I visited a specialist maker of glazing equipment that sells through dealers. It wants a battery-driven, walk-behind trolley that grips glass with vacuum cups, carries it, and holds it in place while a glazier fixes it. One person runs it. The maker plans 100 a year at a middle price.

**Glass**
- Panes up to 400 kg. Dealers list these machines by cup count: this one has ten cups, each rated 110 kg.
- Take panes flat from trestles 300 mm high, or upright from a rack.
- Hold an upright pane with its middle anywhere from 1.0 to 2.2 m high, and at least 600 mm ahead of the machine's front, to reach over sills.
- Turn the pane in its own plane, and to face either side for corridors. Panes turned sideways are up to 2.2 m high.

**Getting about**
- 3.8 km/h at best, with short 1:12 ramps when fully loaded.
- With detachable parts off, it must pass a doorway 900 mm wide and 2.0 m high.
- The bare machine must stay under 330 kg for a van's tail lift. Loose parts may travel separately.
- Sites are dusty, and it will stand in rain.

**Power and safety**
- 48 V, to suit the dealers' chargers. One charge covers twenty panes a day, each carried 50 m with an empty trip back.
- Neither a power failure nor one failed cup or hose may drop the pane. The crew must be warned.
- It must not tip forward with a full load at full reach.

**Must fit**
- The dealers' anti-tip bar is 60 mm high and wider than the machine. It bolts flat across the front with four M10 bolts in a level row, 70 and 120 mm either side of the centre line.

The maker is a steel fabricator with two welders and money for only a few small moulds. Dealers do the repairs, so wearing parts should be ones they can buy.

# The design

## A boom hinged well behind the wheels

A 400 kg pane weighs 3,924 N. It must rise to 2.2 m, yet the machine must pass a 2.0 m doorway. A single-stage upright mast would be too tall for the door. A telescopic one needs a second stage and still needs an arm to reach over a sill. A boom simply lowers.

The boom pivot is 1,120 mm high and 842 mm behind the drive axle. The boom is 1,630 mm long to the tilt pin and moves from -20 to +50 degrees. The glass stands 330 mm ahead of the tilt pin, with its middle 160 mm above it.

A pivot directly over the axle would put the level load 1.96 m ahead of the wheels. Set back, it is 1.12 m ahead. At a tipping factor of 1.5, that cuts the balancing moment from 1,176 to 671 kg m.

## Ballast that comes off

Built-in ballast would break the 330 kg limit, so it is loose. For a full pane, 420 kg goes on the rear rack, about 1.38 m behind the axle, and 260 kg on the deck, 0.47 m behind it. Together they give about 700 kg m. The pane asks 448 kg m upright, and 462 when tipped to its farthest point, so the factor is 1.5 to 1.6. The bare machine is roughly in balance with the boom level, and I count nothing for it.

Lighter panes need less ballast, by a chart. Except at a creep onto a tail lift, the trolley is never driven with less than 160 kg on the rack and 70 kg on the deck. A load cell under the steering stops raising, tilting and travel when the steered wheels carry less than 45 kg.

## Lifting and tilting

With the boom level, the pane puts 3,924 N x 1.96 m = 7.7 kN m on the pivot. Boom and head add about 1.8 kN m (130 kg at 1.4 m). The lift actuator's lever is 0.35 m there, and 0.25 m at the top, where the load's reach is shorter. The rod needs about 27 kN at worst, and the actuator gives 34 kN.

The boom is a ladder of two 40 x 80 x 6 tubes in S355, 160 mm apart. The head hinges between the rails, and rungs carry both actuators' clevises on the centre line. A single tube would need a separate fork at its tip for the head. At the lift lugs the moment is about 7.5 kN m, shared by two sections of about 22,400 mm3. That is 167 MPa, about half of yield.

A levelling link would keep the pane upright by itself, but could not lay it flat. A second actuator gives 90 degrees of tilt. The pane needs at most 3,924 N x 0.367 m = 1.44 kN m, plus a little for the head. At its shortest lever, 126 mm, the actuator's 18 kN give 2.3 kN m. The price is that the operator corrects the tilt as the boom rises.

Both actuators carry their own pump, tank and holding valves, so only cables run to them. A knob lowers the boom by hand.

## Turning the pane by hand

Two more motors would add cost for moves that a person can make. A 30 mm kingpin lets the pane face either side, and a spindle on two 32008 taper bearings lets it spin. Sprung plungers lock both every 30 degrees.

A pane swung aside and tilted puts 3,924 x 280 / 75 = 14.7 kN on the swing plunger, hence a hardened 16 mm pin at 73 MPa in shear and, on an arm of 6.5 mm, about 240 MPa in bending. On the spin bearings, pane and frame make about 0.8 kN m. Over the 27 mm between their centres that is 30 kN each, against a static rating of about 70 kN.

The pane is swung only with the boom under 10 degrees. There its middle is up to 1,560 mm high, and a 2.2 m pane clears the 270 mm tyres.

## Cups that survive one leak

At 75 kPa below the atmosphere, a cup sealed at 228 mm pulls 3.06 kN, against its 110 kg (1.08 kN). Ten cups on one circuit would all fail with one hose, so there are two circuits of five, each spread over the whole frame. Each has its own pump head, tank, gauge and valve. With a friction of 0.5, five cups hold 7.7 kN, or 1.95 times the pane. Each cup floats 8 mm on a sprung stem to settle on the glass.

The release valves stay put without power, and vent only when two buttons 300 mm apart are pressed together. Supercapacitors run the sounder and lamp for 50 s if the 12 V supply fails.

## Driving and steering

With pane, ballast and about 290 kg of machine, 1,370 kg must climb 1:12. That takes about 1,120 N, plus 270 N of rolling drag. A bought scooter transaxle gives 240 N m at its peak, or 1,780 N on 270 mm tyres. Its rated 680 N cover only a 3 per cent grade, so ramps must be short.

Two small wheels close together steer from a T-handle, which needs no linkage. The cost is a triangular footprint. I estimate balance at about 9 degrees of side lean, or 6 at full lock, still to be tested. Skids 22 mm above the floor catch a lean.

## A machine for two welders

At 100 a year, frames are sawn tube and laser-cut plate, welded in jigs. Pivot holes are bored or reamed after welding, because weld heat moves them. Pins are ground and chromed, and the three main ones run in catalogue bronze bushes. These are 38 mm outside, which would leave a 45 mm pivot tube only 3.5 mm of wall, so the tubes are 48 mm.

The cups reach 1,000 a year, which pays for a gravity die for their aluminium bodies and a mould for the rubber pads. The electrics' cover is vacuum-formed over a simple tool. Transaxle, actuators, wheels, valves, pump and controls are bought, so dealers can replace them.

The front tube's face stands 3 mm ahead of the tyres at the tube's lower edge, so the anti-tip bar can run straight across.

## Cables, assembly and service

The 48 V, 30 Ah battery sits in a box at the mast's foot. The controllers stand on a steel tray that carries their heat away, under a cover on a foam gasket. Hoses and cables lie on top of the left boom rail, because the swung frame passes close to its outer face. A two-passage rotary union feeds the cups, so the frame can keep turning.

Chassis, boom, head and frame are welded and coated separately. Bushes and running gear go in first, then electrics and vacuum parts, boom, lift actuator, tilt bracket with its actuator, and swing seat. The union's hoses are leak-tested before the frame hides them. Arms and cups come last. Each main pin comes out after one end screw and washer.

## Check against the brief

- **400 kg pane:** met by calculation in boom and both actuators; mast, head, cup frame and the fatigue of the boom's welds are still to be worked out; proof load to be tested.
- **110 kg a cup:** met, 2.8 times in pull and 1.4 times in sliding on dry glass. On wet glass sliding falls to 0.7 times, a miss that stays open with the one below.
- **Flat from 300 mm:** met; flat panes can be taken from about 230 to 400 mm.
- **Upright, 1.0 to 2.2 m:** met, 0.89 to 2.53 m, and so from a rack where the pane's middle stands that high. Below -14 degrees of boom the pane can't stand upright.
- **600 mm ahead:** met, about 685 mm at 2.2 m height, the worst point of the range.
- **Turning:** met, 90 degrees each way, and full spin once the middle is about 1.3 m high, so that the arms clear the floor; a pane with corners farther out must go higher. A long 2.2 m pane needs the boom between about 4 and 10 degrees.
- **3.8 km/h:** met with the boom low and the steering straight, where 450 degrees a second on 270 mm tyres make 1.06 m/s; otherwise 1 km/h.
- **1:12 ramp:** met for pull, on peak torque; how long the motor bears that heat must be had from its maker. Clearance isn't shown: the crest takes 21 mm of the skids' 22 before the tyres sink, so the skids must be raised and the lean they allow worked out again. Full ballast without a pane needs tyre friction up to about 0.5 with the boom up; to be tested wet.
- **Doorway:** met, 796 mm wide with the arms off and the frame spun upright, and about 1.3 m high with the boom down.
- **Under 330 kg:** met on estimate, 255 kg at first count and nearer 290 with the heavier tube walls; to be weighed. Without ballast it could nose over on the tail lift, and the load cell would bar travel. So it is loaded with the boom down, the arms off (about 20 kg) and 40 kg on the rack: 310 kg in all, with 40 x 1.38 / 1.11 = 50 kg more on the steered wheels. That weight, and the balance on a sloping lift, are still to be checked.
- **Rain and dust:** to be tested.
- **48 V and twenty panes:** 48 V met; the day's charge is to be tested. I estimate 0.9 kWh, and 48 V x 30 Ah less a fifth in reserve gives 1.15.
- **Power failure:** not shown. Valves and boom hold, and the alarm sounds for 50 s, but how long the vacuum lasts without the pump is to be tested. If the pane can't be set down by hand within the 50 s, the alarm needs a longer supply.
- **One failed cup or hose:** met on dry glass, missed on wet. At half the friction, five cups hold 3.83 kN, less than the pane's 3.92 kN, so glass must be wiped dry. The alarm sounds either way. Rain defeats wiping, so no pane may be gripped or carried in it; a yellow plate just above the suction button says so. That leaves the miss open: the maker must say whether dry glass only will do, or whether a ledge under the pane, which isn't in the model yet, has to carry it.
- **Forward tipping:** met with the chart's ballast, 700 kg m against 462; the ballast itself isn't drawn.
- **Anti-tip bar:** met, with four 11 mm holes at 70 and 120 mm, and 3 mm clear of the tyres.
- **Wearing parts that dealers can buy:** met for wheels, bearings, bronze bushes, actuators and valves; missed for the maker's own cup pads. A 36 mm bush with a 3 mm flange would be the maker's own too, so the pivot tubes are bored to 38 mm and cut to length for a catalogue bush with a 4 mm flange. For the buyer: will dealers accept pads stocked by the maker, or must a bought cup, which the model doesn't have, replace them, with new grip tests?
- **Middle price:** not costed.
- **One person:** not shown until the handle's pull is known.

Steering is heavy with full ballast and no pane, so it is done on the move; the pull on the handle is still to be measured.

design.py (build123d, millimetres) builds the pieces and their assembly, and ends with product, the parts list, where each made piece names the folder of its shop programs. Its other words: bodies: what moves as one, the first standing still; joins: how the copies of a body hold; joints: a tree, each at 0 in the pose drawn; stops: copies that meet at the end of a range; loops: pins that close a linkage; rolls: how it runs on the floor; springs: their two ends; cables: drawn only; order: each copy with the way it comes from, and how far; show: about six seconds of the product at work; along: threaded on before the wire is fixed; yearly: how many are made in a year; spec: the ratings, loads, sizes and flows of such a product; drives: what moves each axis; tools: tool points with their payload. Part 1 of 5:

FILE: design.py
"""Battery glazing trolley with ten vacuum cups. X is forward, Y left, Z up; the floor is z = 0."""

import math

from build123d import *


FRONT, BACK, LEFT, RIGHT, UP, DOWN = (1, 0, 0), (-1, 0, 0), (0, 1, 0), (0, -1, 0), (0, 0, 1), (0, 0, -1)
SIDES = (-1, 1)  # right, left
ON_BASE = (Align.CENTER, Align.CENTER, Align.MIN)
G18, G14 = 9.73, 13.16  # major diameters of the pipe threads G1/8 and G1/4 (ISO 228)
PITCH = {3: 0.5, 4: 0.7, 5: 0.8, 6: 1, 8: 1.25, 10: 1.5, 12: 1.75, 14: 2, 16: 2, 20: 1.5, 22: 1, 24: 2, 25: 1.5, 35: 1.5, G18: 0.907, G14: 1.337}
CLEAR = {3: 3.4, 4: 4.5, 5: 5.5, 6: 6.6, 8: 9, 10: 11}
TAP_DRILL = {3: 2.5, 4: 3.3, 5: 4.2, 6: 5, 8: 6.8, 10: 8.5, 16: 14, 20: 18.5, 24: 22, G18: 8.8, G14: 11.8}


def sin(angle):
    return math.sin(math.radians(angle))


def cos(angle):
    return math.cos(math.radians(angle))


def tan(angle):
    return math.tan(math.radians(angle))


def ring(radius, count, first=0):
    """Evenly spaced points on a circle."""
    return [(radius * cos(first + k * 360 / count), radius * sin(first + k * 360 / count)) for k in range(count)]


def hole(at, along, d, depth, kind="drilled", drilled=0):
    """A drilled, tapped, reamed or bored hole. A blind one is drilled on to the depth `drilled`, and ends in the drill's point."""
    return {"at": at, "along": along, "d": d, "depth": depth, "kind": kind, "drilled": drilled}


def at(x, y, z, axis=UP, across=None):
    """A place whose Z lies along axis, and its X along across."""
    return Location(Plane((x, y, z), x_dir=across or (FRONT if abs(tuple(axis)[0]) < 0.5 else LEFT), z_dir=axis))


def spot(frame, x, y, z):
    return (frame * Pos(x, y, z)).position


def way(frame, direction):
    return spot(frame, *direction) - frame.position


RAIL, SOCKET, POST, BRACE, RACK = (40, 60, 5), (60, 60, 3), (50, 50, 5), (40, 40, 3), (40, 40, 4)
SIDE_RAIL, BOOM_RAIL = (*RAIL[:2], 6), (40, 80, 6)  # 170 MPa in each, with the payload and the boom level
RUNG, TIE, UPPER_BAR = (50, 50, 5), (30, 30, 3), (*POST[:2], 3)
SLEEVE, BEAM, FRAME_TUBE = (70, 70, 4.5), (60, 60, 4.5), (50, 50, 3)
INNER_CORNER, CAP_T, CAP_PLAY = 2, 3, 0.2  # caps are welded flush into the tubes' ends
WELD_GAP = 0.3  # play of a tube or boss in a cut hole

# ---------------------------------------------------------------- chassis
WIDTH, DECK = 450, 220
UNDERSIDE, RAIL_Z, RAIL_Y = DECK - RAIL[1], DECK - RAIL[1] / 2, (WIDTH - RAIL[0]) / 2
RAIL_BACK, RAIL_FRONT = -985, 40
RAIL_LENGTH, CROSS_LENGTH = RAIL_FRONT - RAIL_BACK, WIDTH - 2 * RAIL[0]
MAST_X, CROSS_X, RUNNER_Y = -955, -550, 65
RUNNER_LENGTH = CROSS_X - MAST_X - RAIL[0]
SOCKET_HOLES = [hole((SOCKET[0] / 2, 0, WIDTH / 2 + y), BACK, CLEAR[10], SOCKET[0]) for y in (-120, -70, 70, 120)]  # for the anti-tip bar's through bolts
RACK_Z, RACK_BACK, RACK_CROSS_X, RACK_WIDTH, SLAT_Y = 181, -1572, -1255, 500, 68
RACK_SIDE_LENGTH, SLAT_LENGTH = RAIL_BACK - RACK_BACK - RACK[0] / 2, RACK_CROSS_X - RACK_BACK - RACK[0]
BALLAST_HOLE, PEG_Y = 17, 150  # for the M16 tie rods of the ballast on the rack, and the pegs of that on the deck
SLAT_HOLES = [hole((0, RACK[1] / 2, SLAT_LENGTH / 2), RIGHT, BALLAST_HOLE, RACK[1])]
CROSS_HOLES = [hole((0, RAIL[1] / 2, CROSS_LENGTH / 2 + s * PEG_Y), RIGHT, BALLAST_HOLE, RAIL[1]) for s in SIDES]
RAIL_BOLT_X, RAIL_BOLT, RAIL_BOLT_OUT = -885, (10, 40), 25  # the ballast's straps hook behind their heads
STUB_X, STUB_LENGTH, STUB_MITRE = -440, 42, 20
FOOT_BLOCK_LENGTH, LIFT_FOOT = 190, (-720, 335)
FOOT_LUG_HEIGHT = LIFT_FOOT[1] - DECK - RAIL[0]

# skids ahead of the steering wheels catch a lean; the crest of a 1:12 ramp takes 21 mm of their clearance
SKID_X, SKID_Y, SKID_CLEARANCE, SKID_BAR, SKID_LENGTH, SKID_RADIUS, SKID_GAP, SKID_BOLT = -760, 300, 22, (6, 35), 100, 18, 14, 19
SKID_PLATE_T, SKID_PLATE = 6, [(-225, -110), (45, -110), (45, 22), (-45, 22), (-225, -30)]  # its corners, from the skid's middle
SKID_TOP = UNDERSIDE - SKID_PLATE_T
SKID_HEIGHT = SKID_TOP - SKID_CLEARANCE
SKID_HOLES = [hole((s * SKID_BOLT, 0, 0), DOWN, CLEAR[8], SKID_BAR[0]) for s in SIDES]

# ---------------------------------------------------------------- mast
MAST_TOP, POST_Y, MID_BAR_Z = 1140, (WIDTH - POST[0]) / 2, 810
MAST_FRONT, MAST_BACK = MAST_X + POST[0] / 2, MAST_X - POST[0] / 2
POST_LENGTH, BAR_LENGTH, TOP_BAR_Z = MAST_TOP - POST[1] - DECK, WIDTH - 2 * POST[0], MAST_TOP - POST[1] / 2
BRACE_FOOT_X, BRACE_ANGLE = -642, 23.5
BRACE_LENGTH = (BRACE_FOOT_X - MAST_FRONT) / sin(BRACE_ANGLE)
MAST_GUSSET, HANDLE_GUSSET = (32, 26, 5), (11, 9, 4)  # leg, radius of the hollow, thickness

# ---------------------------------------------------------------- pivots
PIN_D, EYE_PIN_D, PIN_PLAY, PIN_FLOAT = 30, 25, 0.05, 0.6
PIN_SCREW, PIN_THREAD, PIN_DRILLED, END_WASHER = (8, 16), 15, 20, (36, 4)
BUSH_D, BUSH_LENGTH, BUSH_FLANGE, BUSH_PRESS = 38, 26, (44, 4), 0.08  # a catalogue bush 30 x 38 x 30; the length here is without its flange
TAPER_PRESS, CONE_PLAY = 0.03, 0.02  # N7 seats for the bearings' cups; their cones slide, to be set by a nut
BOSS_D, SIDE_PLAY = 48, 0.5
EYE_RADIUS, EYE_WIDTH, EYE_RING = 29, 28, (33, 40)  # round a 25 x 42 spherical plain bearing, and that bearing's wide inner ring
LUG_GAP, LUG_T, LUG_RADIUS, HEAVY_T = 42, 10, 30, 12
CLEVIS_WIDTH = LUG_GAP + 2 * LUG_T
PIVOT_LUG_Y, PIVOT_LUG_FOOT, PIVOT_LUG_RADIUS = 200, (-55, 14), 30
ROOT_TUBE_LENGTH = 2 * (PIVOT_LUG_Y - BUSH_FLANGE[1] - SIDE_PLAY)

# ---------------------------------------------------------------- boom: x along it from the pivot, z square to it
PIVOT, BOOM_ANGLE, BOOM_RANGE = (-878, 1120), 46, (-20, 50)
BOOM_LENGTH, BOOM_TAIL, BOOM_NOSE, BOOM_GAP = 1630, 28, 45, 160
BOOM_RAIL_Y, BOOM_RAIL_LENGTH = (BOOM_GAP + BOOM_RAIL[0]) / 2, BOOM_TAIL + BOOM_LENGTH + BOOM_NOSE
TAIL_RADIUS = math.hypot(BOOM_TAIL, BOOM_RAIL[1] / 2)  # about the pivot: the gap to the mast stays 3 mm, too narrow for a finger
RUNG_S, TIE_S = (363, 820, 1160, 1470), 915
LIFT_PIN, TILT_FOOT = (345, -80), (800, 128)
TIP_BOSS_LENGTH = BOOM_RAIL[0] + 4
PIVOT_TUBE_LENGTH = BOOM_GAP - 2 * (BUSH_FLANGE[1] + SIDE_PLAY)
BOOM = Location((PIVOT[0], 0, PIVOT[1]), (0, -BOOM_ANGLE, 0))
BOOM_RAIL_HOLES = [hole((BOOM_RAIL[0] / 2, 0, BOOM_TAIL + s), BACK, BOSS_D + WELD_GAP, BOOM_RAIL[0], "bored") for s in (0, BOOM_LENGTH)]

# ---------------------------------------------------------------- head: x toward the pane from the tilt pin, z up
HEAD_ANGLE, TILT_BACK, TILT_FORWARD = 5, 55, 35
HEAD = Location(spot(BOOM, BOOM_LENGTH, 0, 0), (0, -HEAD_ANGLE, 0))
LEVER_PIN, CHEEK_RADIUS, CHEEK_TOE, CHEEK_BELLY = (-128, 162), 40, 72, (-85, 35)
KING_U, SPIN_V, FORK_V, FORK_BACK, FORK_HALF = 50, 160, 58, -43, 45
KNUCKLE_V = FORK_V + HEAVY_T + BUSH_FLANGE[1]
FORK_TOP_V = KNUCKLE_V + PIVOT_TUBE_LENGTH + BUSH_FLANGE[1] + 2 * SIDE_PLAY
FORK_HEIGHT = FORK_TOP_V + HEAVY_T - FORK_V
SWING, SWING_STEP, SWING_INDEX_R, SECTOR_R, SECTOR_V, SWING_STOP_R, SWING_STOP_D = 90, 30, 75, 90, 77, 48, 16
SEAT_ARM_V, SEAT_HALF, SEAT_FACE_U, PLUNGER_LUG_U, PLUNGER_LUG = 207, 38, 84, 155, (44, 46)
SEAT_FACE_T, SEAT_FACE_HEIGHT, SWING_STOP_LENGTH = 16, SEAT_ARM_V - SECTOR_V - LUG_T, SECTOR_V + LUG_T - FORK_V
SEAT_TAIL, SWING_PROBE_V = (70, 20), SEAT_ARM_V + LUG_T / 2  # the tail stands before the swing switch while the frame is centred
PROBE, PROBE_GAP, PROBE_NUT = (12, 70), 2, (17, 4)  # M12x1 inductive switches (IEC 60947-5-2), each between two nuts
PLUNGER_BOSS, PLUNGER_THREAD, PLUNGER_REACH, PLUNGER_STROKE, INDEX_PLAY = 18, 34, 45, 12, 0.5  # the boss carries the plunger up to the plate that it locks
SPIN_PLUNGER = {"thread": 20, "pin": 12, "flats": 22, "boss": 28}  # M20x1.5 indexing plunger
SWING_PLUNGER = {"thread": 24, "pin": 16, "flats": 27, "boss": 34}
TAPER_BEARING, BEARING_GAP, COLLAR, SPINDLE_THREAD, LOCKNUT = (40, 68, 19), 8, (52, 26), (35, 15), (52, 11)  # 32008 bearings
COLLAR_WELD, INLET_SEAT = 6, (17, 1.5)  # the leg of the fillet all round the collar; clear of it, the spot faces on which the G1/8 fittings seal
SPINDLE_SHOULDER = HEAVY_T + COLLAR[1]
SPINDLE_JOURNAL_END = SPINDLE_SHOULDER + 2 * TAPER_BEARING[2] + BEARING_GAP - 1
SPINDLE_LENGTH, SPINDLE_PORT = SPINDLE_JOURNAL_END + SPINDLE_THREAD[1], HEAVY_T + (COLLAR_WELD + COLLAR[1]) / 2
HUB_U, HUB_D, HUB_BORE, HUB_FLANGE = SEAT_FACE_U + SPINDLE_SHOULDER, 82, 62, (132, 12)
HUB_BOLTS, HUB_DOWELS, HUB_DOWEL = [(a * 48, b * 28) for a in SIDES for b in SIDES], [(s * 57, 0) for s in SIDES], (8, 20)
INDEX_D, INDEX_R, INDEX_COUNT = 200, 82.5, 12
OUTER_PASSAGE, INLET_ANGLE = (6, 11), 35  # the second vacuum circuit's bore and radius in the spindle; the inlets lie above and below the level
UNION_D, UNION_FLATS, UNION_HEIGHT, UNION_MOUTH = 38, 34, 46, 7.5  # the index plate turns the union's head by its flats
UNION_HOLE, HOSE_HOLE, FEED_PITCH = UNION_D + 2, 25, 9

# ---------------------------------------------------------------- cup frame: x toward the pane from the beam's middle
BEAM_U, BEAM_LENGTH, SLEEVE_LENGTH = 238, 780, 310
SLEEVE_SHIFT = (SLEEVE[0] - BEAM[0]) / 2 - SLEEVE[2]  # the beam lies against the sleeve's back wall
INDEX_U = BEAM_U + SLEEVE_SHIFT - SLEEVE[0] / 2 - HEAVY_T
HUB_LENGTH = INDEX_U - HUB_U
FRAME = HEAD * Pos(BEAM_U, 0, SPIN_V)
CUP_PITCH, CUP_ROW, OUTER_Y, OUTER_ROW, UPRIGHT_Y = 435, 273, 1057, 369, 320
CUP_RAIL_LENGTH, ARM_POST_LENGTH, ARM_START, ARM_BOLT_Y, HOSE_Y = 922, 830, 195, 250, 178
UPRIGHT_LENGTH, ARM_LENGTH = CUP_ROW - (FRAME_TUBE[1] + BEAM[1]) / 2, OUTER_Y - FRAME_TUBE[0] / 2 - ARM_START
DISTRIBUTOR, DISTRIBUTOR_SCREWS, OUTLET_PITCH = (44, 44, 13), [(-14, 14), (16, -16)], 14

# ---------------------------------------------------------------- cups: z toward the pane from the sealing lip
CUP_D, CUP_FACE, LIP_HEIGHT, PAD_T = 250, 92, 5, 4
# The lip stands free of the body. It seals on glass that lies 1.2 degrees off, and folds back under the stem's spring until the glass lies on the whole flat face.
PAD_FACE, PAD_GROOVE, LIP_TIP, LIP_ROOT = 220, (4, 2), (247, 1), (234, 8.5)  # the groove's width and depth; the lip's inner edge and thickness; its back's diameter and depth
PAD_CHANNEL, PAD_PIP = (3, 1.5), (5, 0.6)  # the channel leads from the groove to the port
BODY_D, BODY_RIM, BODY_CONE, BODY_BOSS, BODY_FILLET = 226, 5, (70, 11), (40, 28), 2
BODY_Z, PORT_R, PORT_BOSS, SCREEN_HEAD = -LIP_HEIGHT - PAD_T, 70, (26, 15), (18, 2)  # the screen seats on the body, 2 mm under the rubber's face
PAD_DEPTH = BODY_RIM - BODY_Z
STEM_D, STEM_PLAY, STEM_COLLAR, STEM_NOSE, STEM_TAIL, CUP_FLOAT = 16, 0.1, 22, 26, (12, 20), 8
GUIDE = (22, 56)
CUP_BACK = CUP_FACE + BODY_Z - BODY_BOSS[1]
SPRING_D, SPRING_WIRE, SPRING_COILS, SPRING_FREE, SPRING_FITTED = 29, 2.5, 4, 48, CUP_BACK - FRAME_TUBE[0] / 2
STEM_COLLAR_LENGTH = CUP_BACK - GUIDE[1] / 2 - CUP_FLOAT
COVER_D, COVER_DEPTH, COVER_T, COVER_EDGE, COVER_TOP = 270, 42, 1, 15, 2
GATHERS, GATHER_R, GATHER_DEPTH, GATHER_LEAN = 20, 8, 3, 6  # the folds that the hem draws in the rim
COVER_MOUTH, COVER_HEM, COVER_HEM_Z = 196, 6, -14.8  # the elastic hem closes on the cup's back
# each cup: y, z on the frame, and the side on which its port lies
CUPS = [(k * CUP_PITCH, s * CUP_ROW, (0, 0, -s)) for s in SIDES for k in (-1, 0, 1)] + [(a * OUTER_Y, s * OUTER_ROW, LEFT) for a in SIDES for s in SIDES]

# ---------------------------------------------------------------- actuators: z from the foot pin along the rod, x toward the power pack
BARREL_D, BORE_D, PISTON, BARREL_HEAD, MOTOR_CAP = 68, 60, 40, (72, 36), 14
LIFT_UNIT = {"start": 35, "barrel": 560, "rod": 35, "offset": 88, "tank": (84, 135, 285), "block": 312, "motor": (72, 440)}
TILT_UNIT = {"start": 90, "barrel": 585, "rod": 25, "offset": 70, "tank": (64, 200, 295), "block": 322, "motor": (68, 450)}


def actuator_place(foot, pin):
    along = (pin - foot).normalized()
    return at(*foot, along, (-along.Z, 0, along.X))


def lift_length(boom_angle):
    return (spot(Location(BOOM.position, (0, -boom_angle, 0)), LIFT_PIN[0], 0, LIFT_PIN[1]) - LIFT_BASE).length


def tilt_length(head_angle):
    return (spot(Location(HEAD.position, (0, -head_angle, 0)), LEVER_PIN[0], 0, LEVER_PIN[1]) - TILT_BASE).length


LIFT_BASE, LIFT_EYE = Vector(LIFT_FOOT[0], 0, LIFT_FOOT[1]), spot(BOOM, LIFT_PIN[0], 0, LIFT_PIN[1])
TILT_BASE, TILT_EYE = spot(BOOM, TILT_FOOT[0], 0, TILT_FOOT[1]), spot(HEAD, LEVER_PIN[0], 0, LEVER_PIN[1])
LIFT, TILT = actuator_place(LIFT_BASE, LIFT_EYE), actuator_place(TILT_BASE, TILT_EYE)
LIFT_UNIT |= {"drawn": lift_length(BOOM_ANGLE), "shut": lift_length(BOOM_RANGE[0]), "open": lift_length(BOOM_RANGE[1])}
TILT_UNIT |= {"drawn": tilt_length(HEAD_ANGLE), "shut": tilt_length(HEAD_ANGLE + TILT_BACK), "open": tilt_length(HEAD_ANGLE - TILT_FORWARD)}

# ---------------------------------------------------------------- drive axle
TYRE_D, TYRE_WIDTH, TREAD_DEPTH, TREAD_COUNT, WHEEL_Y = 270, 90, 4, 32, 296
AXLE_X, AXLE_Z = -36, TYRE_D / 2
RIM_D, RIM_LIP, RIM_WIDTH, RIM_T, RIM_OFFSET, RIM_DISC = 100, 126, 72, 3, 8, 5
AXLE_TUBE, AXLE_END, SHAFT_D, SHAFT_INNER, SHAFT_PLAY, SHAFT_THREAD = 45, 246, 30, (35, 180), 0.03, (20, 30)
WHEEL_HUB_Y, WHEEL_HUB_D, WHEEL_FLANGE, WHEEL_PILOT, WHEEL_BOLTS = 250, 48, (86, 10), 44, ring(33, 4, 45)
WHEEL_FACE = WHEEL_Y + RIM_OFFSET - WHEEL_HUB_Y
WHEEL_HUB_LENGTH = WHEEL_FACE + RIM_DISC
KEY, KEY_START, KEY_SEAT, KEYWAY_TO = (8, 7, 40), 10, 4, 18.3  # DIN 6885 key 8 x 7
SADDLE, CLAMP_T, CLAMP_BOLTS = (84, 76, 8), 8, [(a * 33, b * 28) for a in SIDES for b in SIDES]
GEARCASE_Y, MOTOR_AT, MOTOR_D, MOTOR_LENGTH, BAND, BRAKE = (-58, 12), (-56, 202), 104, 115, (16, 62), (84, 32)
GEARCASE_SEAM, GEARCASE_RIB, BUCKLE = (5, 10), (44, 70, 5), (7, 30, 36)
MOTOR_GLANDS = [at(0, 0, BAND[0] / 2, (-cos(a), sin(a), 0)) for a in (0, 45)]  # one for each brush lead

# ---------------------------------------------------------------- steering
STEER_X, STEER_ANGLE, STEER_LOCK = -1145, -35, 90
STEER = Location((STEER_X, 0, 0), (0, 0, STEER_ANGLE))
REAR_D, REAR_WIDTH, REAR_CROWN, REAR_AXLE_D, YOKE_D, YOKE_Z = 125, 60, 4, 20, 50, 35
REAR_Z, REAR_INNER = REAR_D / 2, YOKE_D / 2 + 0.5
REAR_AXLE_LENGTH = 2 * (REAR_INNER + REAR_WIDTH + 0.3)
STEER_BEARING, STEER_THREAD, STEER_NUT = (30, 55, 17), (25, 16), (38, 10.5)  # 32006 bearings
HEAD_TUBE, HEAD_TUBE_Z, STEER_SEAT = (68, 49, 113), 144, 14
CONE_Z, STEER_NUT_Z = HEAD_TUBE_Z + STEER_SEAT - STEER_BEARING[2], HEAD_TUBE_Z + HEAD_TUBE[2] - STEER_SEAT + STEER_BEARING[2]
# All that the steered wheels carry passes through a ring between the yoke's shoulder and the lower cone. The nut leaves 0.05 of end float, so it reads no preload.
LOAD_CELL, LOAD_CELL_BOSS, LOAD_CELL_GLAND = (58, 14), (43, 2), (31, 14, 6)
YOKE_SHOULDER = CONE_Z - LOAD_CELL[1]
JOURNAL_TOP = STEER_NUT_Z - 1
COLUMN, COLUMN_Z, HANDLE_Z, HANDLE = (22, 2.5), JOURNAL_TOP + STEER_THREAD[1], 1276, (12, 140)
GRIP_D, GRIP_LENGTH = {"right": 17, "left": 14.5}, 50
SPIGOT, STEER_DOWEL, STEER_DOWEL_Z = (16.8, 45), (8, 70), COLUMN_Z + 22
COLUMN_LENGTH = HANDLE_Z + 12 - COLUMN_Z
STEER_PLATE_Z, STEER_PLATE_WIDTH, STOP_D, STOP_Y, STOP_LENGTH = 170, 150, 16, 46, 125
SWITCH_CASE, SWITCH_SCREWS, LOAD_SWITCH_X = (70, 22, 14), (-25, 25), 85  # the load cell's switch hangs under the steering plate
STEER_PROBE_R, PROBE_LUG, PROBE_LUG_Z = 48, (26, 5), 228  # the dowel stands over the steering switch within 10 degrees of straight ahead
STEER_PLATE_BACK, STEER_PLATE_FRONT = RACK_CROSS_X + RACK[0] / 2 - STEER_X, MAST_X - RAIL[0] / 2 - STEER_X
COLUMN_GUIDE, COLUMN_GUIDE_Z, COLUMN_GUIDE_LENGTH = (30, 3), 1084, 130
GUIDE_ARM_LENGTH = MAST_BACK - STEER_X + 32

# ---------------------------------------------------------------- battery box, bay, console and manifold
SHIM = (30, 100, 2)  # one a side, picked from 1 to 3 mm to suit the welded posts
BOX, BOX_T, BOX_X, BOX_Z = (180, BAR_LENGTH - 2 * SHIM[2], 130), 2, -1025, 300
LID_SKIRT, LID_LIP, LID_LIP_X = 55, 20, (-86, 40)
BOX_SCREW_Z, LID_SCREW_Y, LID_SCREW_Z = (30, 100), 110, 95
BATTERY, BATTERY_Y, STRAP, STRAP_ROOM = (150, 250, 105), -27, (25, 4), 8  # the strap's screws stand 5 mm clear of the battery
STRAP_SCREW_Y = [BATTERY_Y + s * (BATTERY[1] / 2 + STRAP_ROOM) for s in SIDES]
BATTERY_PAD = (BATTERY[1], 70, 18)  # the battery squeezes it by 30 %
BATTERY_BUFFER = (20, BATTERY[2])  # foam sleeves on the strap's screws take up the battery's length
POWER_D, LEAD_D, CONTROL_D, STUD, LUG_OUT = 6.5, 4, 8, (12, 12), 7  # a 10 mm2 core, the thin leads and the thick ones; a terminal stud, and its lug's height
TERMINALS = {"plus": (-44, 40), "minus": (44, 40), "charge": (-66, 70), "gauge": (22, 70)}  # on the battery's top
FUSE_HOLDER, FUSE_STUDS = (6, 142, (62, 40, 30)), {"in": (-8, -13), "plus": (18, 10), "converter": (10, -10)}  # x, y, size
BOX_GLANDS = {"minus": (66, 112), "plus": (66, 156), "converter": (66, 134), "box": (28, 110)}
ISOLATOR_AT, ISOLATOR_BODY, ISOLATOR_STUD, CHARGE_AT, GAUGE_AT = (140, 54), (46, 36), (8, 16, 11), (-66, 95), (-20, 95)
# The tray is the heat sink of the units under the sealed cover. Its shelf carries the pump, in the open, back into the deck.
TRAY_X, TRAY_LENGTH, TRAY_T, TRAY_FLOOR, TRAY_KNEE, TRAY_WALL, TRAY_HALF, TRAY_SLOPE = -340, 376, 3, 109, 175, 182, 222, 30
SHELF_BACK, SHELF_Y, FLANGE_BACK, WALL_TOP, TRAY_SCREW_X = -445, 92, -365, 38, (-340, -155, 155)
TRAY_SCREWS = [(x, s * RAIL_Y) for s in SIDES for x in TRAY_SCREW_X if s > 0 or x > -TRAY_LENGTH / 2]
BAY_Y, GASKET_T, GASKET_SQUEEZE = 43, 3, 1
BAY, HOOD_Z = Pos(TRAY_X, BAY_Y, TRAY_FLOOR + TRAY_T), GASKET_T - GASKET_SQUEEZE
HOOD, HOOD_T, HOOD_FLANGE, HOOD_DRAFT, HOOD_CORNER, HOOD_EDGE = (346, 238, 70), 2.1, 14, 5, 28, 13  # 3 mm sheet thins to this wall
HOOD_STEP, HOOD_CREASE = (-95, 5), {"at": (-14, -30), "angle": -38, "radius": 12, "depth": 2.5}  # its rear lies lower, and a crease runs across its top
HOOD_SCREWS = [(x, s * (HOOD[1] / 2 + 9)) for s in SIDES for x in (-150, -50, 50, 150)] + [(a * (HOOD[0] / 2 + 9), b * 62) for a in SIDES for b in SIDES]
GROMMET_HOLE, GROMMET_WALL, HOOD_LEAD_X, BRAKE_PORT = 14, 2, -58, (10, 20)
TUNNEL, TUNNEL_Y, TUNNEL_EDGE, TUNNEL_FOAM = (62, 43), 11, 8, 5  # open below, so that the cover lifts off its cables
HOSE_D, LANE_Y, LANE_Z = 8, (-7, 5, 17, 29), (11, 23, 35)
# what leaves the bay by the tunnel: column, row and diameter
LANES = {"minus": (0, 0, POWER_D), "box": (1, 0, LEAD_D), "converter": (2, 0, LEAD_D), "plus": (3, 0, POWER_D), "steering": (0, 1, LEAD_D), "console": (1, 1, CONTROL_D),
         "manifold": (2, 1, 6), "tilt": (1, 2, CONTROL_D), "lift": (2, 2, CONTROL_D), "pump": (3, 2, LEAD_D)}
CLINCH = (5.4, 0.9, 7.9, 2)  # M4 self-clinching nut: shank and body
BAY_UNITS = {"Traction controller": (81, -67, (150, 84, 50)), "Lift contactor": (-40, -66, (76, 82, 50)), "Tilt contactor": (-122, -66, (76, 82, 50)),
             "Main contactor": (-123, 84, (74, 46, 50)), "Converter": (-45, 75, (74, 74, 32)), "Vacuum pump": (-336, 89, (204, 66, 84))}  # x, y, size
# terminal studs, from the unit's middle: x and y on its top, or x and z on its side toward the aisle
CONTACTOR_STUDS, CONTROLLER_STUDS = {"plus": (-14, 4), "minus": (14, 26)}, {"plus": (-55, 5), "minus": (-33, 27)}
MOTOR_STUDS, MAIN_STUDS = {"red": (-55, 24), "black": (0, 38)}, {"in": (18, LANE_Z[0]), "out": (-13, 30)}
AISLE_Y = BAY_UNITS["Traction controller"][1] + BAY_UNITS["Traction controller"][2][1] / 2
FOOT, FOOT_T = 12, 3  # each bought unit is screwed down in two recessed corners
PUMP_HEAD, PUMP_CASE, PUMP_MOTOR, PUMP_INLETS, PUMP_INLET_Z = (64, 18), 60, 58, [(-102, 13), (60, 38)], 75  # round 52 mm diaphragms; both inlets point back
BOARD, BOARD_AT, BOARD_STANDOFF = (140, 70, 1.6), (88, 76), 20
BOARD_HOLES = [(a * 65, b * 30) for a in SIDES for b in SIDES] + [(-20, -14)]
BOARD_PLUGS = {"coils": -50.5, "manifold": -28, "console": 1.5, "steering": 26, "box": 38, "traction": 51.5}  # along the edge on the aisle
BOARD_TERMINALS = {"supply": -10, "pump": 16}  # along the rear edge
PLUG_PEGS = [(BOARD_PLUGS["console"] + s * 9.85, -29.7) for s in SIDES]  # pegs of the Micro-Fit socket
CONSOLE_HEIGHT, CONSOLE_DEPTH, CONSOLE_SPLIT, CONSOLE_T, CONSOLE_CORNER, CONSOLE_Z = 104, 66, 14, GROMMET_WALL, 6, 1078
CONSOLE_EAR, CONSOLE_POST, CONSOLE_REBATE = (18, 20, 3), (9, 14), (1, 3)
PANEL_D, PANEL_HOLE, PANEL_PITCH, PANEL_ROW, CONTACT_BLOCK = 22, 22.3, 50, 25, (30, 44, 45)  # IEC 60947-5-1 22 mm devices, which ask a grid of 30 x 50
WARNING_PLATE = (148, 18, 1)  # between the console's two rows, just above the suction button
# The levers are on the left of the steering column and the stop button on its right; the release buttons are 300 apart, one for each hand.
# A cable entry is the way out, the place along that wall, and the cable's diameter.
CONSOLE = {"width": 160, "y": 126, "holes": [(k * PANEL_PITCH, s * PANEL_ROW) for s in (1, -1) for k in (-1, 0, 1)],
           "glands": {"link": (BACK, -PANEL_ROW, POWER_D), "beacon": (BACK, 0, LEAD_D), "boom": (FRONT, PANEL_ROW, LEAD_D), "board": (RIGHT, 56, CONTROL_D)}}
SWITCH_BOX = {"width": 104, "y": -99, "holes": [(PANEL_PITCH / 2, 0), *[(-PANEL_PITCH / 2, s * PANEL_ROW) for s in (1, -1)]], "glands": {"link": (FRONT, -PANEL_ROW, POWER_D)}}
BEACON, BEACON_Y, BEACON_SCREWS = (44, 28, 60), 10, (-30, 30)  # on the top bar, where operator and glazier see and hear it
MANIFOLD, MANIFOLD_Y, MANIFOLD_SCREWS, GALLERY = (40, 136, 22), (-36, 104), [(13, s * 61) for s in SIDES], 56  # one for each vacuum circuit
BACK_PORTS, FRONT_PORTS = {"tank": -52, "check": -26, "gauge": 20, "filter": 54}, {"tank": -26, "cups": 20}
VALVE_PORT_Y, VALVE_SCREW_X, VALVE_BASE = 17, 13, 16
AIR_Z = MID_BAR_Z - POST[1] / 2 - MANIFOLD[2] / 2
TANK, TANK_FOOT, TANK_SCREW_Z, TANK_ELBOW = (70, 340), (41, 42, 6), (-110, 110), (44, -60, 22)
TANK_BOLT_Y, TANK_Z = 188, (AIR_Z, 660)  # one behind each post, inside the plane of a pane that is swung aside; the battery comes out under the right one

# cable ties, and the middles of the cables that they hold, in the section of their tube
BAND_WIDTH, BAND_T, BAND_ROOM = 5, 1, 4.3
BOOM_BAND_S, ARM_BAND_Y, LOW_BAND_Z, HIGH_BAND_Z = (300, 620, 980, 1400), (540, 900), 590, 980
# Tilt cable, hose B, hose A and the swing switch's lead lie on top of the left rail: swung aside, the frame sweeps close past its outer face
BOOM_LINES = [(k * BAND_ROOM, BOOM_RAIL[1] / 2 + BAND_ROOM) for k in (3, 1, -2, -0.5)]
BOOM_SWITCH_AT = (105, 17)  # on the left rail's outer face
ARM_LINES = [(-FRAME_TUBE[0] / 2 - BAND_ROOM, s * OUTLET_PITCH / 2) for s in SIDES]
LOW_LINES = {name: (s * BAND_ROOM, -POST[1] / 2 - out * BAND_ROOM)
             for out, names in ((1, ("hose B", "hose A")), (3, ("manifold", "lift")), (5, ("console", "tilt"))) for s, name in zip(SIDES, names)}
HIGH_LINES = [*[(s * BAND_ROOM, POST[1] / 2 + BAND_ROOM) for s in SIDES], (-POST[0] / 2 - BAND_ROOM, -18)]


def foot_holes(x, y, size):
    return [(x + s * (size[0] - FOOT) / 2, y - s * (size[1] - FOOT) / 2) for s in SIDES]


def panel_screws(box):
    return [(s * (box["width"] / 2 + 10), TOP_BAR_Z - CONSOLE_Z) for s in SIDES]


def panel_posts(box):
    return [(a * (box["width"] / 2 - CONSOLE_CORNER), b * (CONSOLE_HEIGHT / 2 - CONSOLE_CORNER)) for a in SIDES for b in SIDES]


def panel_glands(box):
    """Each cable comes in just behind the contact blocks."""
    return [hole((x * box["width"] / 2 or place, y * CONSOLE_HEIGHT / 2 or place, CONTACT_BLOCK[2] + d / 2), (-x, -y, 0), GROMMET_HOLE, CONSOLE_T) for (x, y, _), place, d in box["glands"].values()]


# ---------------------------------------------------------------- holes in tubes (each tube runs along its own z from 0)
RAIL_HOLES = [*[hole((0, -RAIL[1] / 2, TRAY_X + x - RAIL_BACK), LEFT, 5, SIDE_RAIL[2], "tapped") for x in TRAY_SCREW_X],
              *[hole((s * RAIL[0] / 2, 0, RAIL_BOLT_X - RAIL_BACK), (-s, 0, 0), RAIL_BOLT[0], SIDE_RAIL[2], "tapped") for s in SIDES]]
RIGHT_POST_HOLES, LEFT_POST_HOLES = ([*[hole((0, -s * POST[1] / 2, BOX_Z + z - DECK), (0, s, 0), 5, POST[2], "tapped") for z in BOX_SCREW_Z],
                                      *[hole((-POST[0] / 2, s * (TANK_BOLT_Y - POST_Y), middle + z - DECK), FRONT, 5, POST[2], "tapped") for z in TANK_SCREW_Z]] for s, middle in zip(SIDES, TANK_Z))
TOP_BAR_HOLES = [*[hole((-POST[0] / 2, 0, WIDTH / 2 - box["y"] - x), FRONT, 5, POST[2], "tapped") for box in (CONSOLE, SWITCH_BOX) for x, _ in panel_screws(box)],
                 *[hole((0, POST[1] / 2, WIDTH / 2 - BEACON_Y - y), RIGHT, 5, POST[2], "tapped") for y in BEACON_SCREWS]]
BOOM_RAIL_HOLES += [hole((BOOM_RAIL[0] / 2, BOOM_SWITCH_AT[1], BOOM_TAIL + BOOM_SWITCH_AT[0] + x), BACK, 6, BOOM_RAIL[2], "tapped") for x in SWITCH_SCREWS]
MID_BAR_HOLES = [hole((x, -POST[1] / 2, BAR_LENGTH / 2 - middle - y), LEFT, 5, POST[2], "tapped") for middle in MANIFOLD_Y for x, y in MANIFOLD_SCREWS]
GUIDE_ARM_HOLES = [hole((0, POST[1] / 2, MAST_BACK - STEER_X), RIGHT, COLUMN_GUIDE[0] + WELD_GAP, POST[1], "bored")]
SLEEVE_HOLES = [hole((-SLEEVE[0] / 2, 0, SLEEVE_LENGTH / 2), FRONT, UNION_HOLE, SLEEVE[2], "bored")]
BEAM_HOLES = [hole((-BEAM[0] / 2, 0, BEAM_LENGTH / 2), FRONT, UNION_HOLE, BEAM[2], "bored"),
              *[hole((-BEAM[0] / 2, 0, BEAM_LENGTH / 2 + s * HOSE_Y), FRONT, HOSE_HOLE, BEAM[2]) for s in SIDES],
              *[hole((0, BEAM[1] / 2, BEAM_LENGTH / 2 + s * ARM_BOLT_Y), RIGHT, CLEAR[10], BEAM[1]) for s in SIDES],
              *[hole((-BEAM[0] / 2, -s * z, BEAM_LENGTH / 2 - s * (UPRIGHT_Y + y)), FRONT, 4, BEAM[2], "tapped") for s in SIDES for y, z in DISTRIBUTOR_SCREWS]]
CUP_RAIL_HOLES = [hole((FRAME_TUBE[0] / 2, 0, CUP_RAIL_LENGTH / 2 + k * CUP_PITCH), BACK, GUIDE[0] + 0.2, FRAME_TUBE[0]) for k in (-1, 0, 1)]
ARM_POST_HOLES = [hole((FRAME_TUBE[0] / 2, 0, ARM_POST_LENGTH / 2 + s * OUTER_ROW), BACK, GUIDE[0] + 0.2, FRAME_TUBE[0]) for s in SIDES]
ARM_HOLES = [hole((0, FRAME_TUBE[1] / 2, ARM_BOLT_Y - ARM_START), RIGHT, CLEAR[10], FRAME_TUBE[1])]
COLUMN_HOLES = [hole((COLUMN[0] / 2, 0, STEER_DOWEL_Z - COLUMN_Z), BACK, STEER_DOWEL[0], COLUMN[0], "reamed"),
                hole((0, COLUMN[0] / 2, HANDLE_Z - COLUMN_Z), RIGHT, HANDLE[0] + 0.1, COLUMN[0])]

# ---------------------------------------------------------------- holes that are machined in plates (each lies on z = 0)
EYE_HOLE = [hole((0, 0, LUG_T), DOWN, EYE_PIN_D, LUG_T, "reamed")]
PIVOT_HOLE = [hole((0, 0, HEAVY_T), DOWN, PIN_D, HEAVY_T, "bored")]
CHEEK_HOLES = [hole((*LEVER_PIN, LUG_T), DOWN, EYE_PIN_D, LUG_T, "reamed")]
FORK_FLOOR_HOLES = PIVOT_HOLE + [hole((SWING_INDEX_R, 0, HEAVY_T), DOWN, SWING_PLUNGER["thread"], HEAVY_T, "tapped")]
SECTOR_HOLES = [hole((SWING_INDEX_R * cos(a), SWING_INDEX_R * sin(a), LUG_T), DOWN, SWING_PLUNGER["pin"] + INDEX_PLAY, LUG_T) for a in range(-SWING, SWING + 1, SWING_STEP)]
PLUNGER_BOSS_HOLES, SWING_BOSS_HOLES = ([hole((0, 0, PLUNGER_BOSS), DOWN, plunger["thread"], PLUNGER_BOSS, "tapped")] for plunger in (SPIN_PLUNGER, SWING_PLUNGER))
PLUNGER_LUG_HOLES = [hole((0, SPIN_V + INDEX_R - SEAT_ARM_V - LUG_T, HEAVY_T), DOWN, SPIN_PLUNGER["thread"], HEAVY_T, "tapped")]
STEER_PLATE_HOLES = [hole((LOAD_SWITCH_X + x, 0, HEAVY_T), DOWN, 6, HEAVY_T, "tapped") for x in SWITCH_SCREWS]
INDEX_HOLES = [*[hole((*p, 0), UP, SPIN_PLUNGER["pin"] + INDEX_PLAY, HEAVY_T) for p in ring(INDEX_R, INDEX_COUNT)], *[hole((*p, 0), UP, 10, HEAVY_T, "tapped") for p in HUB_BOLTS],
               *[hole((*p, 0), UP, HUB_DOWEL[0] + 0.1, HEAVY_T) for p in HUB_DOWELS]]
TRAY_HOLES = [hole((x, BAY_Y + y, TRAY_T), DOWN, 4, TRAY_T, "tapped") for x, y in [*HOOD_SCREWS, *[p for unit in BAY_UNITS.values() for p in foot_holes(*unit)]]] + [
    hole((BOARD_AT[0] + x, BAY_Y + BOARD_AT[1] + y, TRAY_T), DOWN, 3, TRAY_T, "tapped") for x, y in BOARD_HOLES]
BOX_HOLES = [*[hole((*p, BOX_T), DOWN, CLINCH[0], BOX_T) for p in foot_holes(*FUSE_HOLDER)],
             *[hole((-BOX[0] / 2, s * LID_SCREW_Y, LID_SCREW_Z), FRONT, CLINCH[0], BOX_T) for s in SIDES]]
# the motor's red lead leaves by the cover's top, its black lead and the brake's by the front wall
HOOD_LEADS = [hole((HOOD_LEAD_X, AISLE_Y + LUG_OUT, HOOD[2] + HOOD_T), DOWN, GROMMET_HOLE, HOOD_T),
              *[hole((HOOD[0] / 2 + HOOD_T - (z - HOOD_Z) * tan(HOOD_DRAFT), y, z - HOOD_Z), (-cos(HOOD_DRAFT), 0, -sin(HOOD_DRAFT)), GROMMET_HOLE, HOOD_T)
                for y, z in ((AISLE_Y + LUG_OUT, MOTOR_STUDS["black"][1]), BRAKE_PORT)]]
HOOD_HOLES = [*[hole((*p, HOOD_T), DOWN, CLEAR[5], HOOD_T) for p in HOOD_SCREWS], *HOOD_LEADS]
MANIFOLD_HOLES = [*[hole((0, s * MANIFOLD[1] / 2, MANIFOLD[2] / 2), (0, -s, 0), G18, 10, "tapped", GALLERY) for s in SIDES],
                  *[hole((s * MANIFOLD[0] / 2, y, MANIFOLD[2] / 2), (-s, 0, 0), G18, 10, "tapped", MANIFOLD[0] / 2) for s, ports in zip(SIDES, (BACK_PORTS, FRONT_PORTS)) for y in ports.values()],
                  *[hole((0, s * VALVE_PORT_Y, 0), UP, 4, MANIFOLD[2] / 2) for s in SIDES],
                  *[hole((s * VALVE_SCREW_X, 0, 0), UP, 4, 11, "tapped", 14) for s in SIDES],
                  *[hole((*p, 0), UP, CLEAR[5], MANIFOLD[2]) for p in MANIFOLD_SCREWS]]

# ---------------------------------------------------------------- sheet metal: middle lines of the folded sections; each inside radius is one thickness
TRAY_RISE = UNDERSIDE - TRAY_T - TRAY_FLOOR
TRAY_SECTION = [(y, z + TRAY_T / 2) for y, z in ((-TRAY_HALF, TRAY_RISE), (-TRAY_KNEE, TRAY_RISE), (TRAY_RISE / tan(TRAY_SLOPE) - TRAY_KNEE, 0), (TRAY_WALL, 0), (TRAY_WALL, TRAY_RISE), (TRAY_HALF, TRAY_RISE))]
STUB_NOTCH, STUB_NOTCH_Y = [STUB_X - TRAY_X + s * (RACK[0] / 2 + 6) for s in SIDES], RACK[0] / 2 + 2 - RAIL_Y
WALL_NOTCHES = STUB_NOTCH, (SHELF_BACK, FLANGE_BACK)  # the left flange stops short of the stub and of the skid's plate


def channel(width, height, t):
    half = (width - t) / 2
    return [(-half, height), (-half, t / 2), (half, t / 2), (half, height)]


BOX_SECTIONS = channel(BOX[0], BOX[2] - 3, BOX_T), channel(BOX[1], BOX[2], BOX_T)
LID_SECTIONS = channel(BOX[0] + 2 * BOX_T + 0.5, LID_SKIRT, BOX_T), channel(BOX[1] + 4 * BOX_T, LID_LIP, BOX_T)
LID_HOLE_Z = BOX[2] + BOX_T - LID_SCREW_Z


# ---------------------------------------------------------------- turned outlines: (diameter, z), from z = 0 upward
def stepped(steps, chamfer=0.8):
    """Outside of a stepped shaft from (diameter, end) pairs, with every outer corner chamfered."""
    points, start = [], 0
    for k, (d, end) in enumerate(steps):
        first, last = k == 0 or steps[k - 1][0] < d - 2 * chamfer, k == len(steps) - 1 or steps[k + 1][0] < d - 2 * chamfer
        points += [(d - 2 * chamfer, start), (d, start + chamfer)] if first else [(d, start)]
        points += [(d, end - chamfer), (d - 2 * chamfer, end)] if last else [(d, end)]
        start = end
    return points


def bored(steps, chamfer=0.5):
    """Inside of a stepped bore from (diameter, end) pairs, with a lead-in at each mouth."""
    points = [p for (d, end), start in zip(steps, [0] + [end for _, end in steps]) for p in ((d, start), (d, end))]
    (first, _), (last, length) = steps[0], steps[-1]
    return [(first + 2 * chamfer, 0), (first, chamfer), *points[1:-1], (last, length - chamfer), (last + 2 * chamfer, length)]


def bush_tube(length):
    return [(BOSS_D, 0), (BOSS_D, length)], bored([(BUSH_D, length)])


def pin_holes(length):
    return [hole((0, 0, z), along, PIN_SCREW[0], PIN_THREAD, "tapped", PIN_DRILLED) for z, along in ((0, UP), (length, DOWN))]


PINS = {"boom": (PIN_D - PIN_PLAY, 2 * (PIVOT_LUG_Y + HEAVY_T) + PIN_FLOAT), "tilt": (PIN_D - PIN_PLAY, BOOM_GAP + 2 * TIP_BOSS_LENGTH + PIN_FLOAT),
        "king": (PIN_D - PIN_PLAY, FORK_HEIGHT + PIN_FLOAT), "eye": (EYE_PIN_D - PIN_PLAY, CLEVIS_WIDTH + PIN_FLOAT), "axle": (REAR_AXLE_D - PIN_PLAY, REAR_AXLE_LENGTH)}
ROOT_TUBE, PIVOT_TUBE = bush_tube(ROOT_TUBE_LENGTH), bush_tube(PIVOT_TUBE_LENGTH)
ROOT_NIPPLE, PIVOT_NIPPLE = ([hole((BOSS_D / 2, 0, length / 2), BACK, 6, BOSS_D / 2 - 10, "tapped")] for length in (ROOT_TUBE_LENGTH, PIVOT_TUBE_LENGTH))
TIP_BOSS = [(BOSS_D, 0), (BOSS_D, TIP_BOSS_LENGTH)], bored([(PIN_D, TIP_BOSS_LENGTH)])
BUSH = stepped([(BUSH_FLANGE[0], BUSH_FLANGE[1]), (BUSH_D + BUSH_PRESS, BUSH_FLANGE[1] + BUSH_LENGTH)], 0.5), bored([(PIN_D + 0.03, BUSH_FLANGE[1] + BUSH_LENGTH)])

CUP_GUIDE = [(GUIDE[0], 0), (GUIDE[0], GUIDE[1])], bored([(STEM_D, GUIDE[1])], 0.3)
STEER_SEAT_D, TAPER_SEAT = STEER_BEARING[1] - TAPER_PRESS, TAPER_BEARING[1] - TAPER_PRESS
HEAD_TUBE_SHAPE = [(HEAD_TUBE[0], 0), (HEAD_TUBE[0], HEAD_TUBE[2])], bored([(STEER_SEAT_D, STEER_SEAT), (HEAD_TUBE[1], HEAD_TUBE[2] - STEER_SEAT), (STEER_SEAT_D, HEAD_TUBE[2])])
YOKE = stepped([(d, z - YOKE_Z) for d, z in ((YOKE_D, YOKE_SHOULDER), (STEER_BEARING[0] - CONE_PLAY, JOURNAL_TOP), (STEER_THREAD[0], COLUMN_Z), (SPIGOT[0], COLUMN_Z + SPIGOT[1]))]), []
YOKE_HOLES = [hole((0, YOKE_D / 2, REAR_Z - YOKE_Z), RIGHT, REAR_AXLE_D, YOKE_D, "reamed"), hole((SPIGOT[0] / 2, 0, STEER_DOWEL_Z - YOKE_Z), BACK, STEER_DOWEL[0], SPIGOT[0], "reamed"),
              hole((0, 0, 0), UP, 8, REAR_Z - YOKE_Z - REAR_AXLE_D / 2 + 2, "tapped")]
WHEEL_HUB = stepped([(WHEEL_HUB_D, WHEEL_FACE - WHEEL_FLANGE[1]), (WHEEL_FLANGE[0], WHEEL_FACE), (WHEEL_PILOT - 0.1, WHEEL_HUB_LENGTH)]), bored([(SHAFT_D, WHEEL_HUB_LENGTH)])
WHEEL_HUB_HOLES = [hole((*p, WHEEL_FACE), DOWN, 8, WHEEL_FLANGE[1], "tapped") for p in WHEEL_BOLTS]
SPINDLE = stepped([(TAPER_BEARING[0], HEAVY_T), (COLLAR[0], SPINDLE_SHOULDER), (TAPER_BEARING[0] - CONE_PLAY, SPINDLE_JOURNAL_END), (SPINDLE_THREAD[0], SPINDLE_LENGTH)], 1), []
INLETS = [(cos(INLET_ANGLE), s * sin(INLET_ANGLE)) for s in (1, -1)]  # directions of circuit A's inlet, to the middle bore, and of circuit B's
SPOT_FACES = [hole((x * COLLAR[0] / 2, y * COLLAR[0] / 2, SPINDLE_PORT), (-x, -y, 0), *INLET_SEAT, "bored") for x, y in INLETS]
SPINDLE_HOLES = [*[hole((x * COLLAR[0] / 2, y * COLLAR[0] / 2, SPINDLE_PORT), (-x, -y, 0), G18, 10, "tapped", COLLAR[0] / 2 - r) for (x, y), r in zip(INLETS, (0, OUTER_PASSAGE[1]))],
                 hole((0, 0, SPINDLE_LENGTH), DOWN, G18, 10, "tapped", SPINDLE_LENGTH - SPINDLE_PORT + 5),
                 hole((*[OUTER_PASSAGE[1] * c for c in INLETS[1]], SPINDLE_LENGTH), DOWN, OUTER_PASSAGE[0], 10, drilled=SPINDLE_LENGTH - SPINDLE_PORT)]
SPIN_HUB = stepped([(HUB_D, HUB_LENGTH - HUB_FLANGE[1]), (HUB_FLANGE[0], HUB_LENGTH)]), bored([
    (TAPER_SEAT, TAPER_BEARING[2]), (HUB_BORE, TAPER_BEARING[2] + BEARING_GAP), (TAPER_SEAT, HUB_LENGTH)], 1)
SPIN_HUB_HOLES = [*[hole((*p, HUB_LENGTH), DOWN, CLEAR[10], HUB_FLANGE[1]) for p in HUB_BOLTS], *[hole((*p, HUB_LENGTH), DOWN, HUB_DOWEL[0] - 0.03, HUB_FLANGE[1], "reamed") for p in HUB_DOWELS]]
STEM_SHOULDER = STEM_TAIL[1] + GUIDE[1] + CUP_FLOAT
STEM_SEAT = STEM_SHOULDER + STEM_COLLAR_LENGTH
STEM = stepped([STEM_TAIL, (STEM_D - STEM_PLAY, STEM_SHOULDER), (STEM_COLLAR, STEM_SEAT), (STEM_D, STEM_SEAT + STEM_NOSE)]), []
STEM_HOLES = [hole((STEM_COLLAR / 2, 0, STEM_SHOULDER + STEM_COLLAR_LENGTH / 2), BACK, 6, STEM_COLLAR)]  # for a tommy bar
RELIEF = 3  # width of the groove at a thread's end
SPINDLE_RELIEFS = [(SPINDLE_THREAD[0] - 2.4, SPINDLE_JOURNAL_END)]
YOKE_RELIEFS = [(STEER_THREAD[0] - 2.4, JOURNAL_TOP - YOKE_Z)]
STEM_RELIEFS = [(STEM_TAIL[0] - 2.6, STEM_TAIL[1] - RELIEF), (STEM_D - 3, STEM_SEAT)]
CUP_BODY_HOLES = [hole((0, 0, BODY_BOSS[1]), DOWN, STEM_D, BODY_BOSS[1], "tapped"), hole((PORT_R, 0, PORT_BOSS[1]), DOWN, G14, PORT_BOSS[1], "tapped")]


# ================================================================ features that many pieces share
def drill(holes):
    """Cuts the holes in the part that is being built."""
    for h in holes:
        with Locations(at(*h["at"], h["along"])):
            Cylinder(h["d"] / 2, h["depth"], align=ON_BASE, mode=Mode.SUBTRACT)
            if h["drilled"]:
                core = (TAP_DRILL[h["d"]] if h["kind"] == "tapped" else h["d"]) / 2
                Cylinder(core, h["drilled"], align=ON_BASE, mode=Mode.SUBTRACT)
                with Locations((0, 0, h["drilled"])):
                    Cone(core, 0, core / tan(59), align=ON_BASE, mode=Mode.SUBTRACT)


def rod(d, start, end, place=Location(), mode=Mode.ADD):
    """Adds or cuts a cylinder from start to end along the z of place."""
    with Locations(place * Pos(0, 0, start)):
        Cylinder(d / 2, end - start, align=ON_BASE, mode=mode)


def block(x, y, z, corner=0, mode=Mode.ADD):
    """Adds or cuts a block between the limits x, y and z, with rounded upright edges."""
    with BuildSketch(Plane.XY.offset(z[0]), mode=Mode.PRIVATE) as plan:
        with Locations((sum(x) / 2, sum(y) / 2)):
            RectangleRounded(x[1] - x[0], y[1] - y[0], corner) if corner else Rectangle(x[1] - x[0], y[1] - y[0])
    extrude(plan.sketch, z[1] - z[0], dir=UP, mode=mode)


def hexagon(flats, start, end):
    with BuildSketch(Plane.XY.offset(start), mode=Mode.PRIVATE) as plan:
        RegularPolygon(flats / 2, 6, major_radius=False)
    extrude(plan.sketch, end - start, dir=UP)


def about(size):
    return -size / 2, size / 2


def half_section(points):
    """The sketch to revolve, from (diameter, z) points."""
    with BuildSketch(Plane.XZ, mode=Mode.PRIVATE) as section:
        with BuildLine():
            Polyline([(d / 2, z) for d, z in points], close=True)
        make_face()
    return section.sketch


def folded(plane, line, t):
    """The sketch of a folded sheet's section."""
    with BuildSketch(plane, mode=Mode.PRIVATE) as section:
        with BuildLine():
            FilletPolyline(line, radius=1.5 * t)
        trace(line_width=t)
    return section.sketch


def tangent(point, centre, radius, side):
    """Where a line from point touches a circle; side 1 passes it on the left."""
    dx, dy = point[0] - centre[0], point[1] - centre[1]
    angle = math.atan2(dy, dx) - side * math.acos(radius / math.hypot(dx, dy))
    return centre[0] + radius * math.cos(angle), centre[1] + radius * math.sin(angle)


def tube(section, length, holes=(), mitres=(0, 0)):
    width, height, wall = section
    with BuildPart() as part:
        with BuildSketch(Plane.XY.offset(-2 * width)):
            RectangleRounded(width, height, wall + INNER_CORNER)
            RectangleRounded(width - 2 * wall, height - 2 * wall, INNER_CORNER, mode=Mode.SUBTRACT)
        extrude(amount=length + 4 * width)
        for z, mitre, keep in zip((0, length), mitres, (Keep.TOP, Keep.BOTTOM)):
            split(bisect_by=Plane((0, 0, z), z_dir=(-sin(mitre), 0, cos(mitre))), keep=keep)
        drill(holes)
    return part.part


def pipe(d, wall, length, holes=()):
    with BuildPart() as part:
        rod(d, 0, length)
        if wall:
            rod(d - 2 * wall, 0, length, mode=Mode.SUBTRACT)
        drill(holes)
    return part.part


def turned(shape, holes=(), reliefs=()):
    outside, inside = shape
    with BuildPart() as part:
        revolve(half_section(outside + (inside[::-1] or [(0, outside[-1][1]), (0, 0)])), Axis.Z)
        for d, z in reliefs:
            revolve(half_section([(d, z), (2 * d, z), (2 * d, z + RELIEF), (d, z + RELIEF)]), Axis.Z, mode=Mode.SUBTRACT)
        drill(holes)
    return part.part


def lug(foot, radius, t, holes):
    """A plate with a round eye at the origin; foot is the edge that is welded, clockwise round the eye."""
    with BuildPart() as part:
        with BuildSketch():
            Circle(radius)
            with BuildLine():
                Polyline((0, 0), tangent(foot[-1], (0, 0), radius, 1), *foot[::-1], tangent(foot[0], (0, 0), radius, -1), close=True)
            make_face()
        extrude(amount=t)
        drill(holes)
    return part.part


def cap(section, t=CAP_T):
    width, height, wall = section
    with BuildPart() as part:
        block(about(width - 2 * wall - CAP_PLAY), about(height - 2 * wall - CAP_PLAY), (0, t), INNER_CORNER)
    return part.part


def gusset(leg, radius, t):
    """Rounds off the corner at the origin between two tubes."""
    with BuildPart() as part:
        with BuildSketch():
            Rectangle(leg, leg, align=(Align.MIN, Align.MIN))
            with Locations((leg, leg)):
                Circle(radius, mode=Mode.SUBTRACT)
        extrude(amount=t)
    return part.part


def pin(kind):
    d, length = PINS[kind]
    return turned((stepped([(d, length)], 1), []), pin_holes(length))


# ================================================================ chassis and mast
def make_side_rail():
    return tube(SIDE_RAIL, RAIL_LENGTH, RAIL_HOLES)


def make_front_socket():
    """The anti-tip bar bolts to its front face, and so passes ahead of the tyres."""
    return tube(SOCKET, WIDTH, SOCKET_HOLES)


def make_cross_tube():
    return tube(RAIL, CROSS_LENGTH, CROSS_HOLES)


def make_deck_runner():
    return tube(RAIL, RUNNER_LENGTH)


def make_foot_block():
    return tube(RAIL, FOOT_BLOCK_LENGTH)


def make_stub_foot():
    return tube(RACK, STUB_LENGTH, mitres=(0, -STUB_MITRE))


def make_rack_side():
    return tube(RACK, RACK_SIDE_LENGTH)


def make_rack_end():
    return tube(RACK, RACK_WIDTH)


def make_rack_cross_bar():
    return tube(RACK, CROSS_LENGTH)


def make_rack_slat():
    return tube(RACK, SLAT_LENGTH, SLAT_HOLES)


def make_rail_cap():
    """Thick, since the top of the rack's tube pulls on it."""
    return cap(SIDE_RAIL, LUG_T)


def make_foot_cap():
    return cap(RAIL)


def make_rack_cap():
    return cap(RACK)


def make_right_post():
    return tube(POST, POST_LENGTH, RIGHT_POST_HOLES)


def make_left_post():
    return tube(POST, POST_LENGTH, LEFT_POST_HOLES)


def make_top_bar():
    return tube(POST, WIDTH, TOP_BAR_HOLES)


def make_upper_bar():
    return tube(UPPER_BAR, BAR_LENGTH)


def make_mast_gusset():
    return gusset(*MAST_GUSSET)


def make_middle_bar():
    return tube(POST, BAR_LENGTH, MID_BAR_HOLES)


def make_brace():
    return tube(BRACE, BRACE_LENGTH, mitres=(-BRACE_ANGLE, 90 - BRACE_ANGLE))


def make_foot_lug():
    half = RAIL[1] / 2 - RAIL[2]
    with BuildPart() as part:
        with BuildSketch():
            Circle(half)
            Rectangle(2 * half, FOOT_LUG_HEIGHT, align=(Align.CENTER, Align.MAX))
        extrude(amount=LUG_T)
        drill(EYE_HOLE)
    return part.part


def make_pivot_lug():
    return lug([(MAST_FRONT - PIVOT[0], z) for z in PIVOT_LUG_FOOT], PIVOT_LUG_RADIUS, HEAVY_T, PIVOT_HOLE)


def make_skid_plate():
    with BuildPart() as part:
        with BuildSketch() as plan:
            Polygon(*SKID_PLATE, align=None)
            fillet(plan.vertices(), 8)
            with Locations([(s * SKID_BOLT, 0) for s in SIDES]):
                Circle(CLEAR[8] / 2, mode=Mode.SUBTRACT)
        extrude(amount=SKID_PLATE_T)
    return part.part
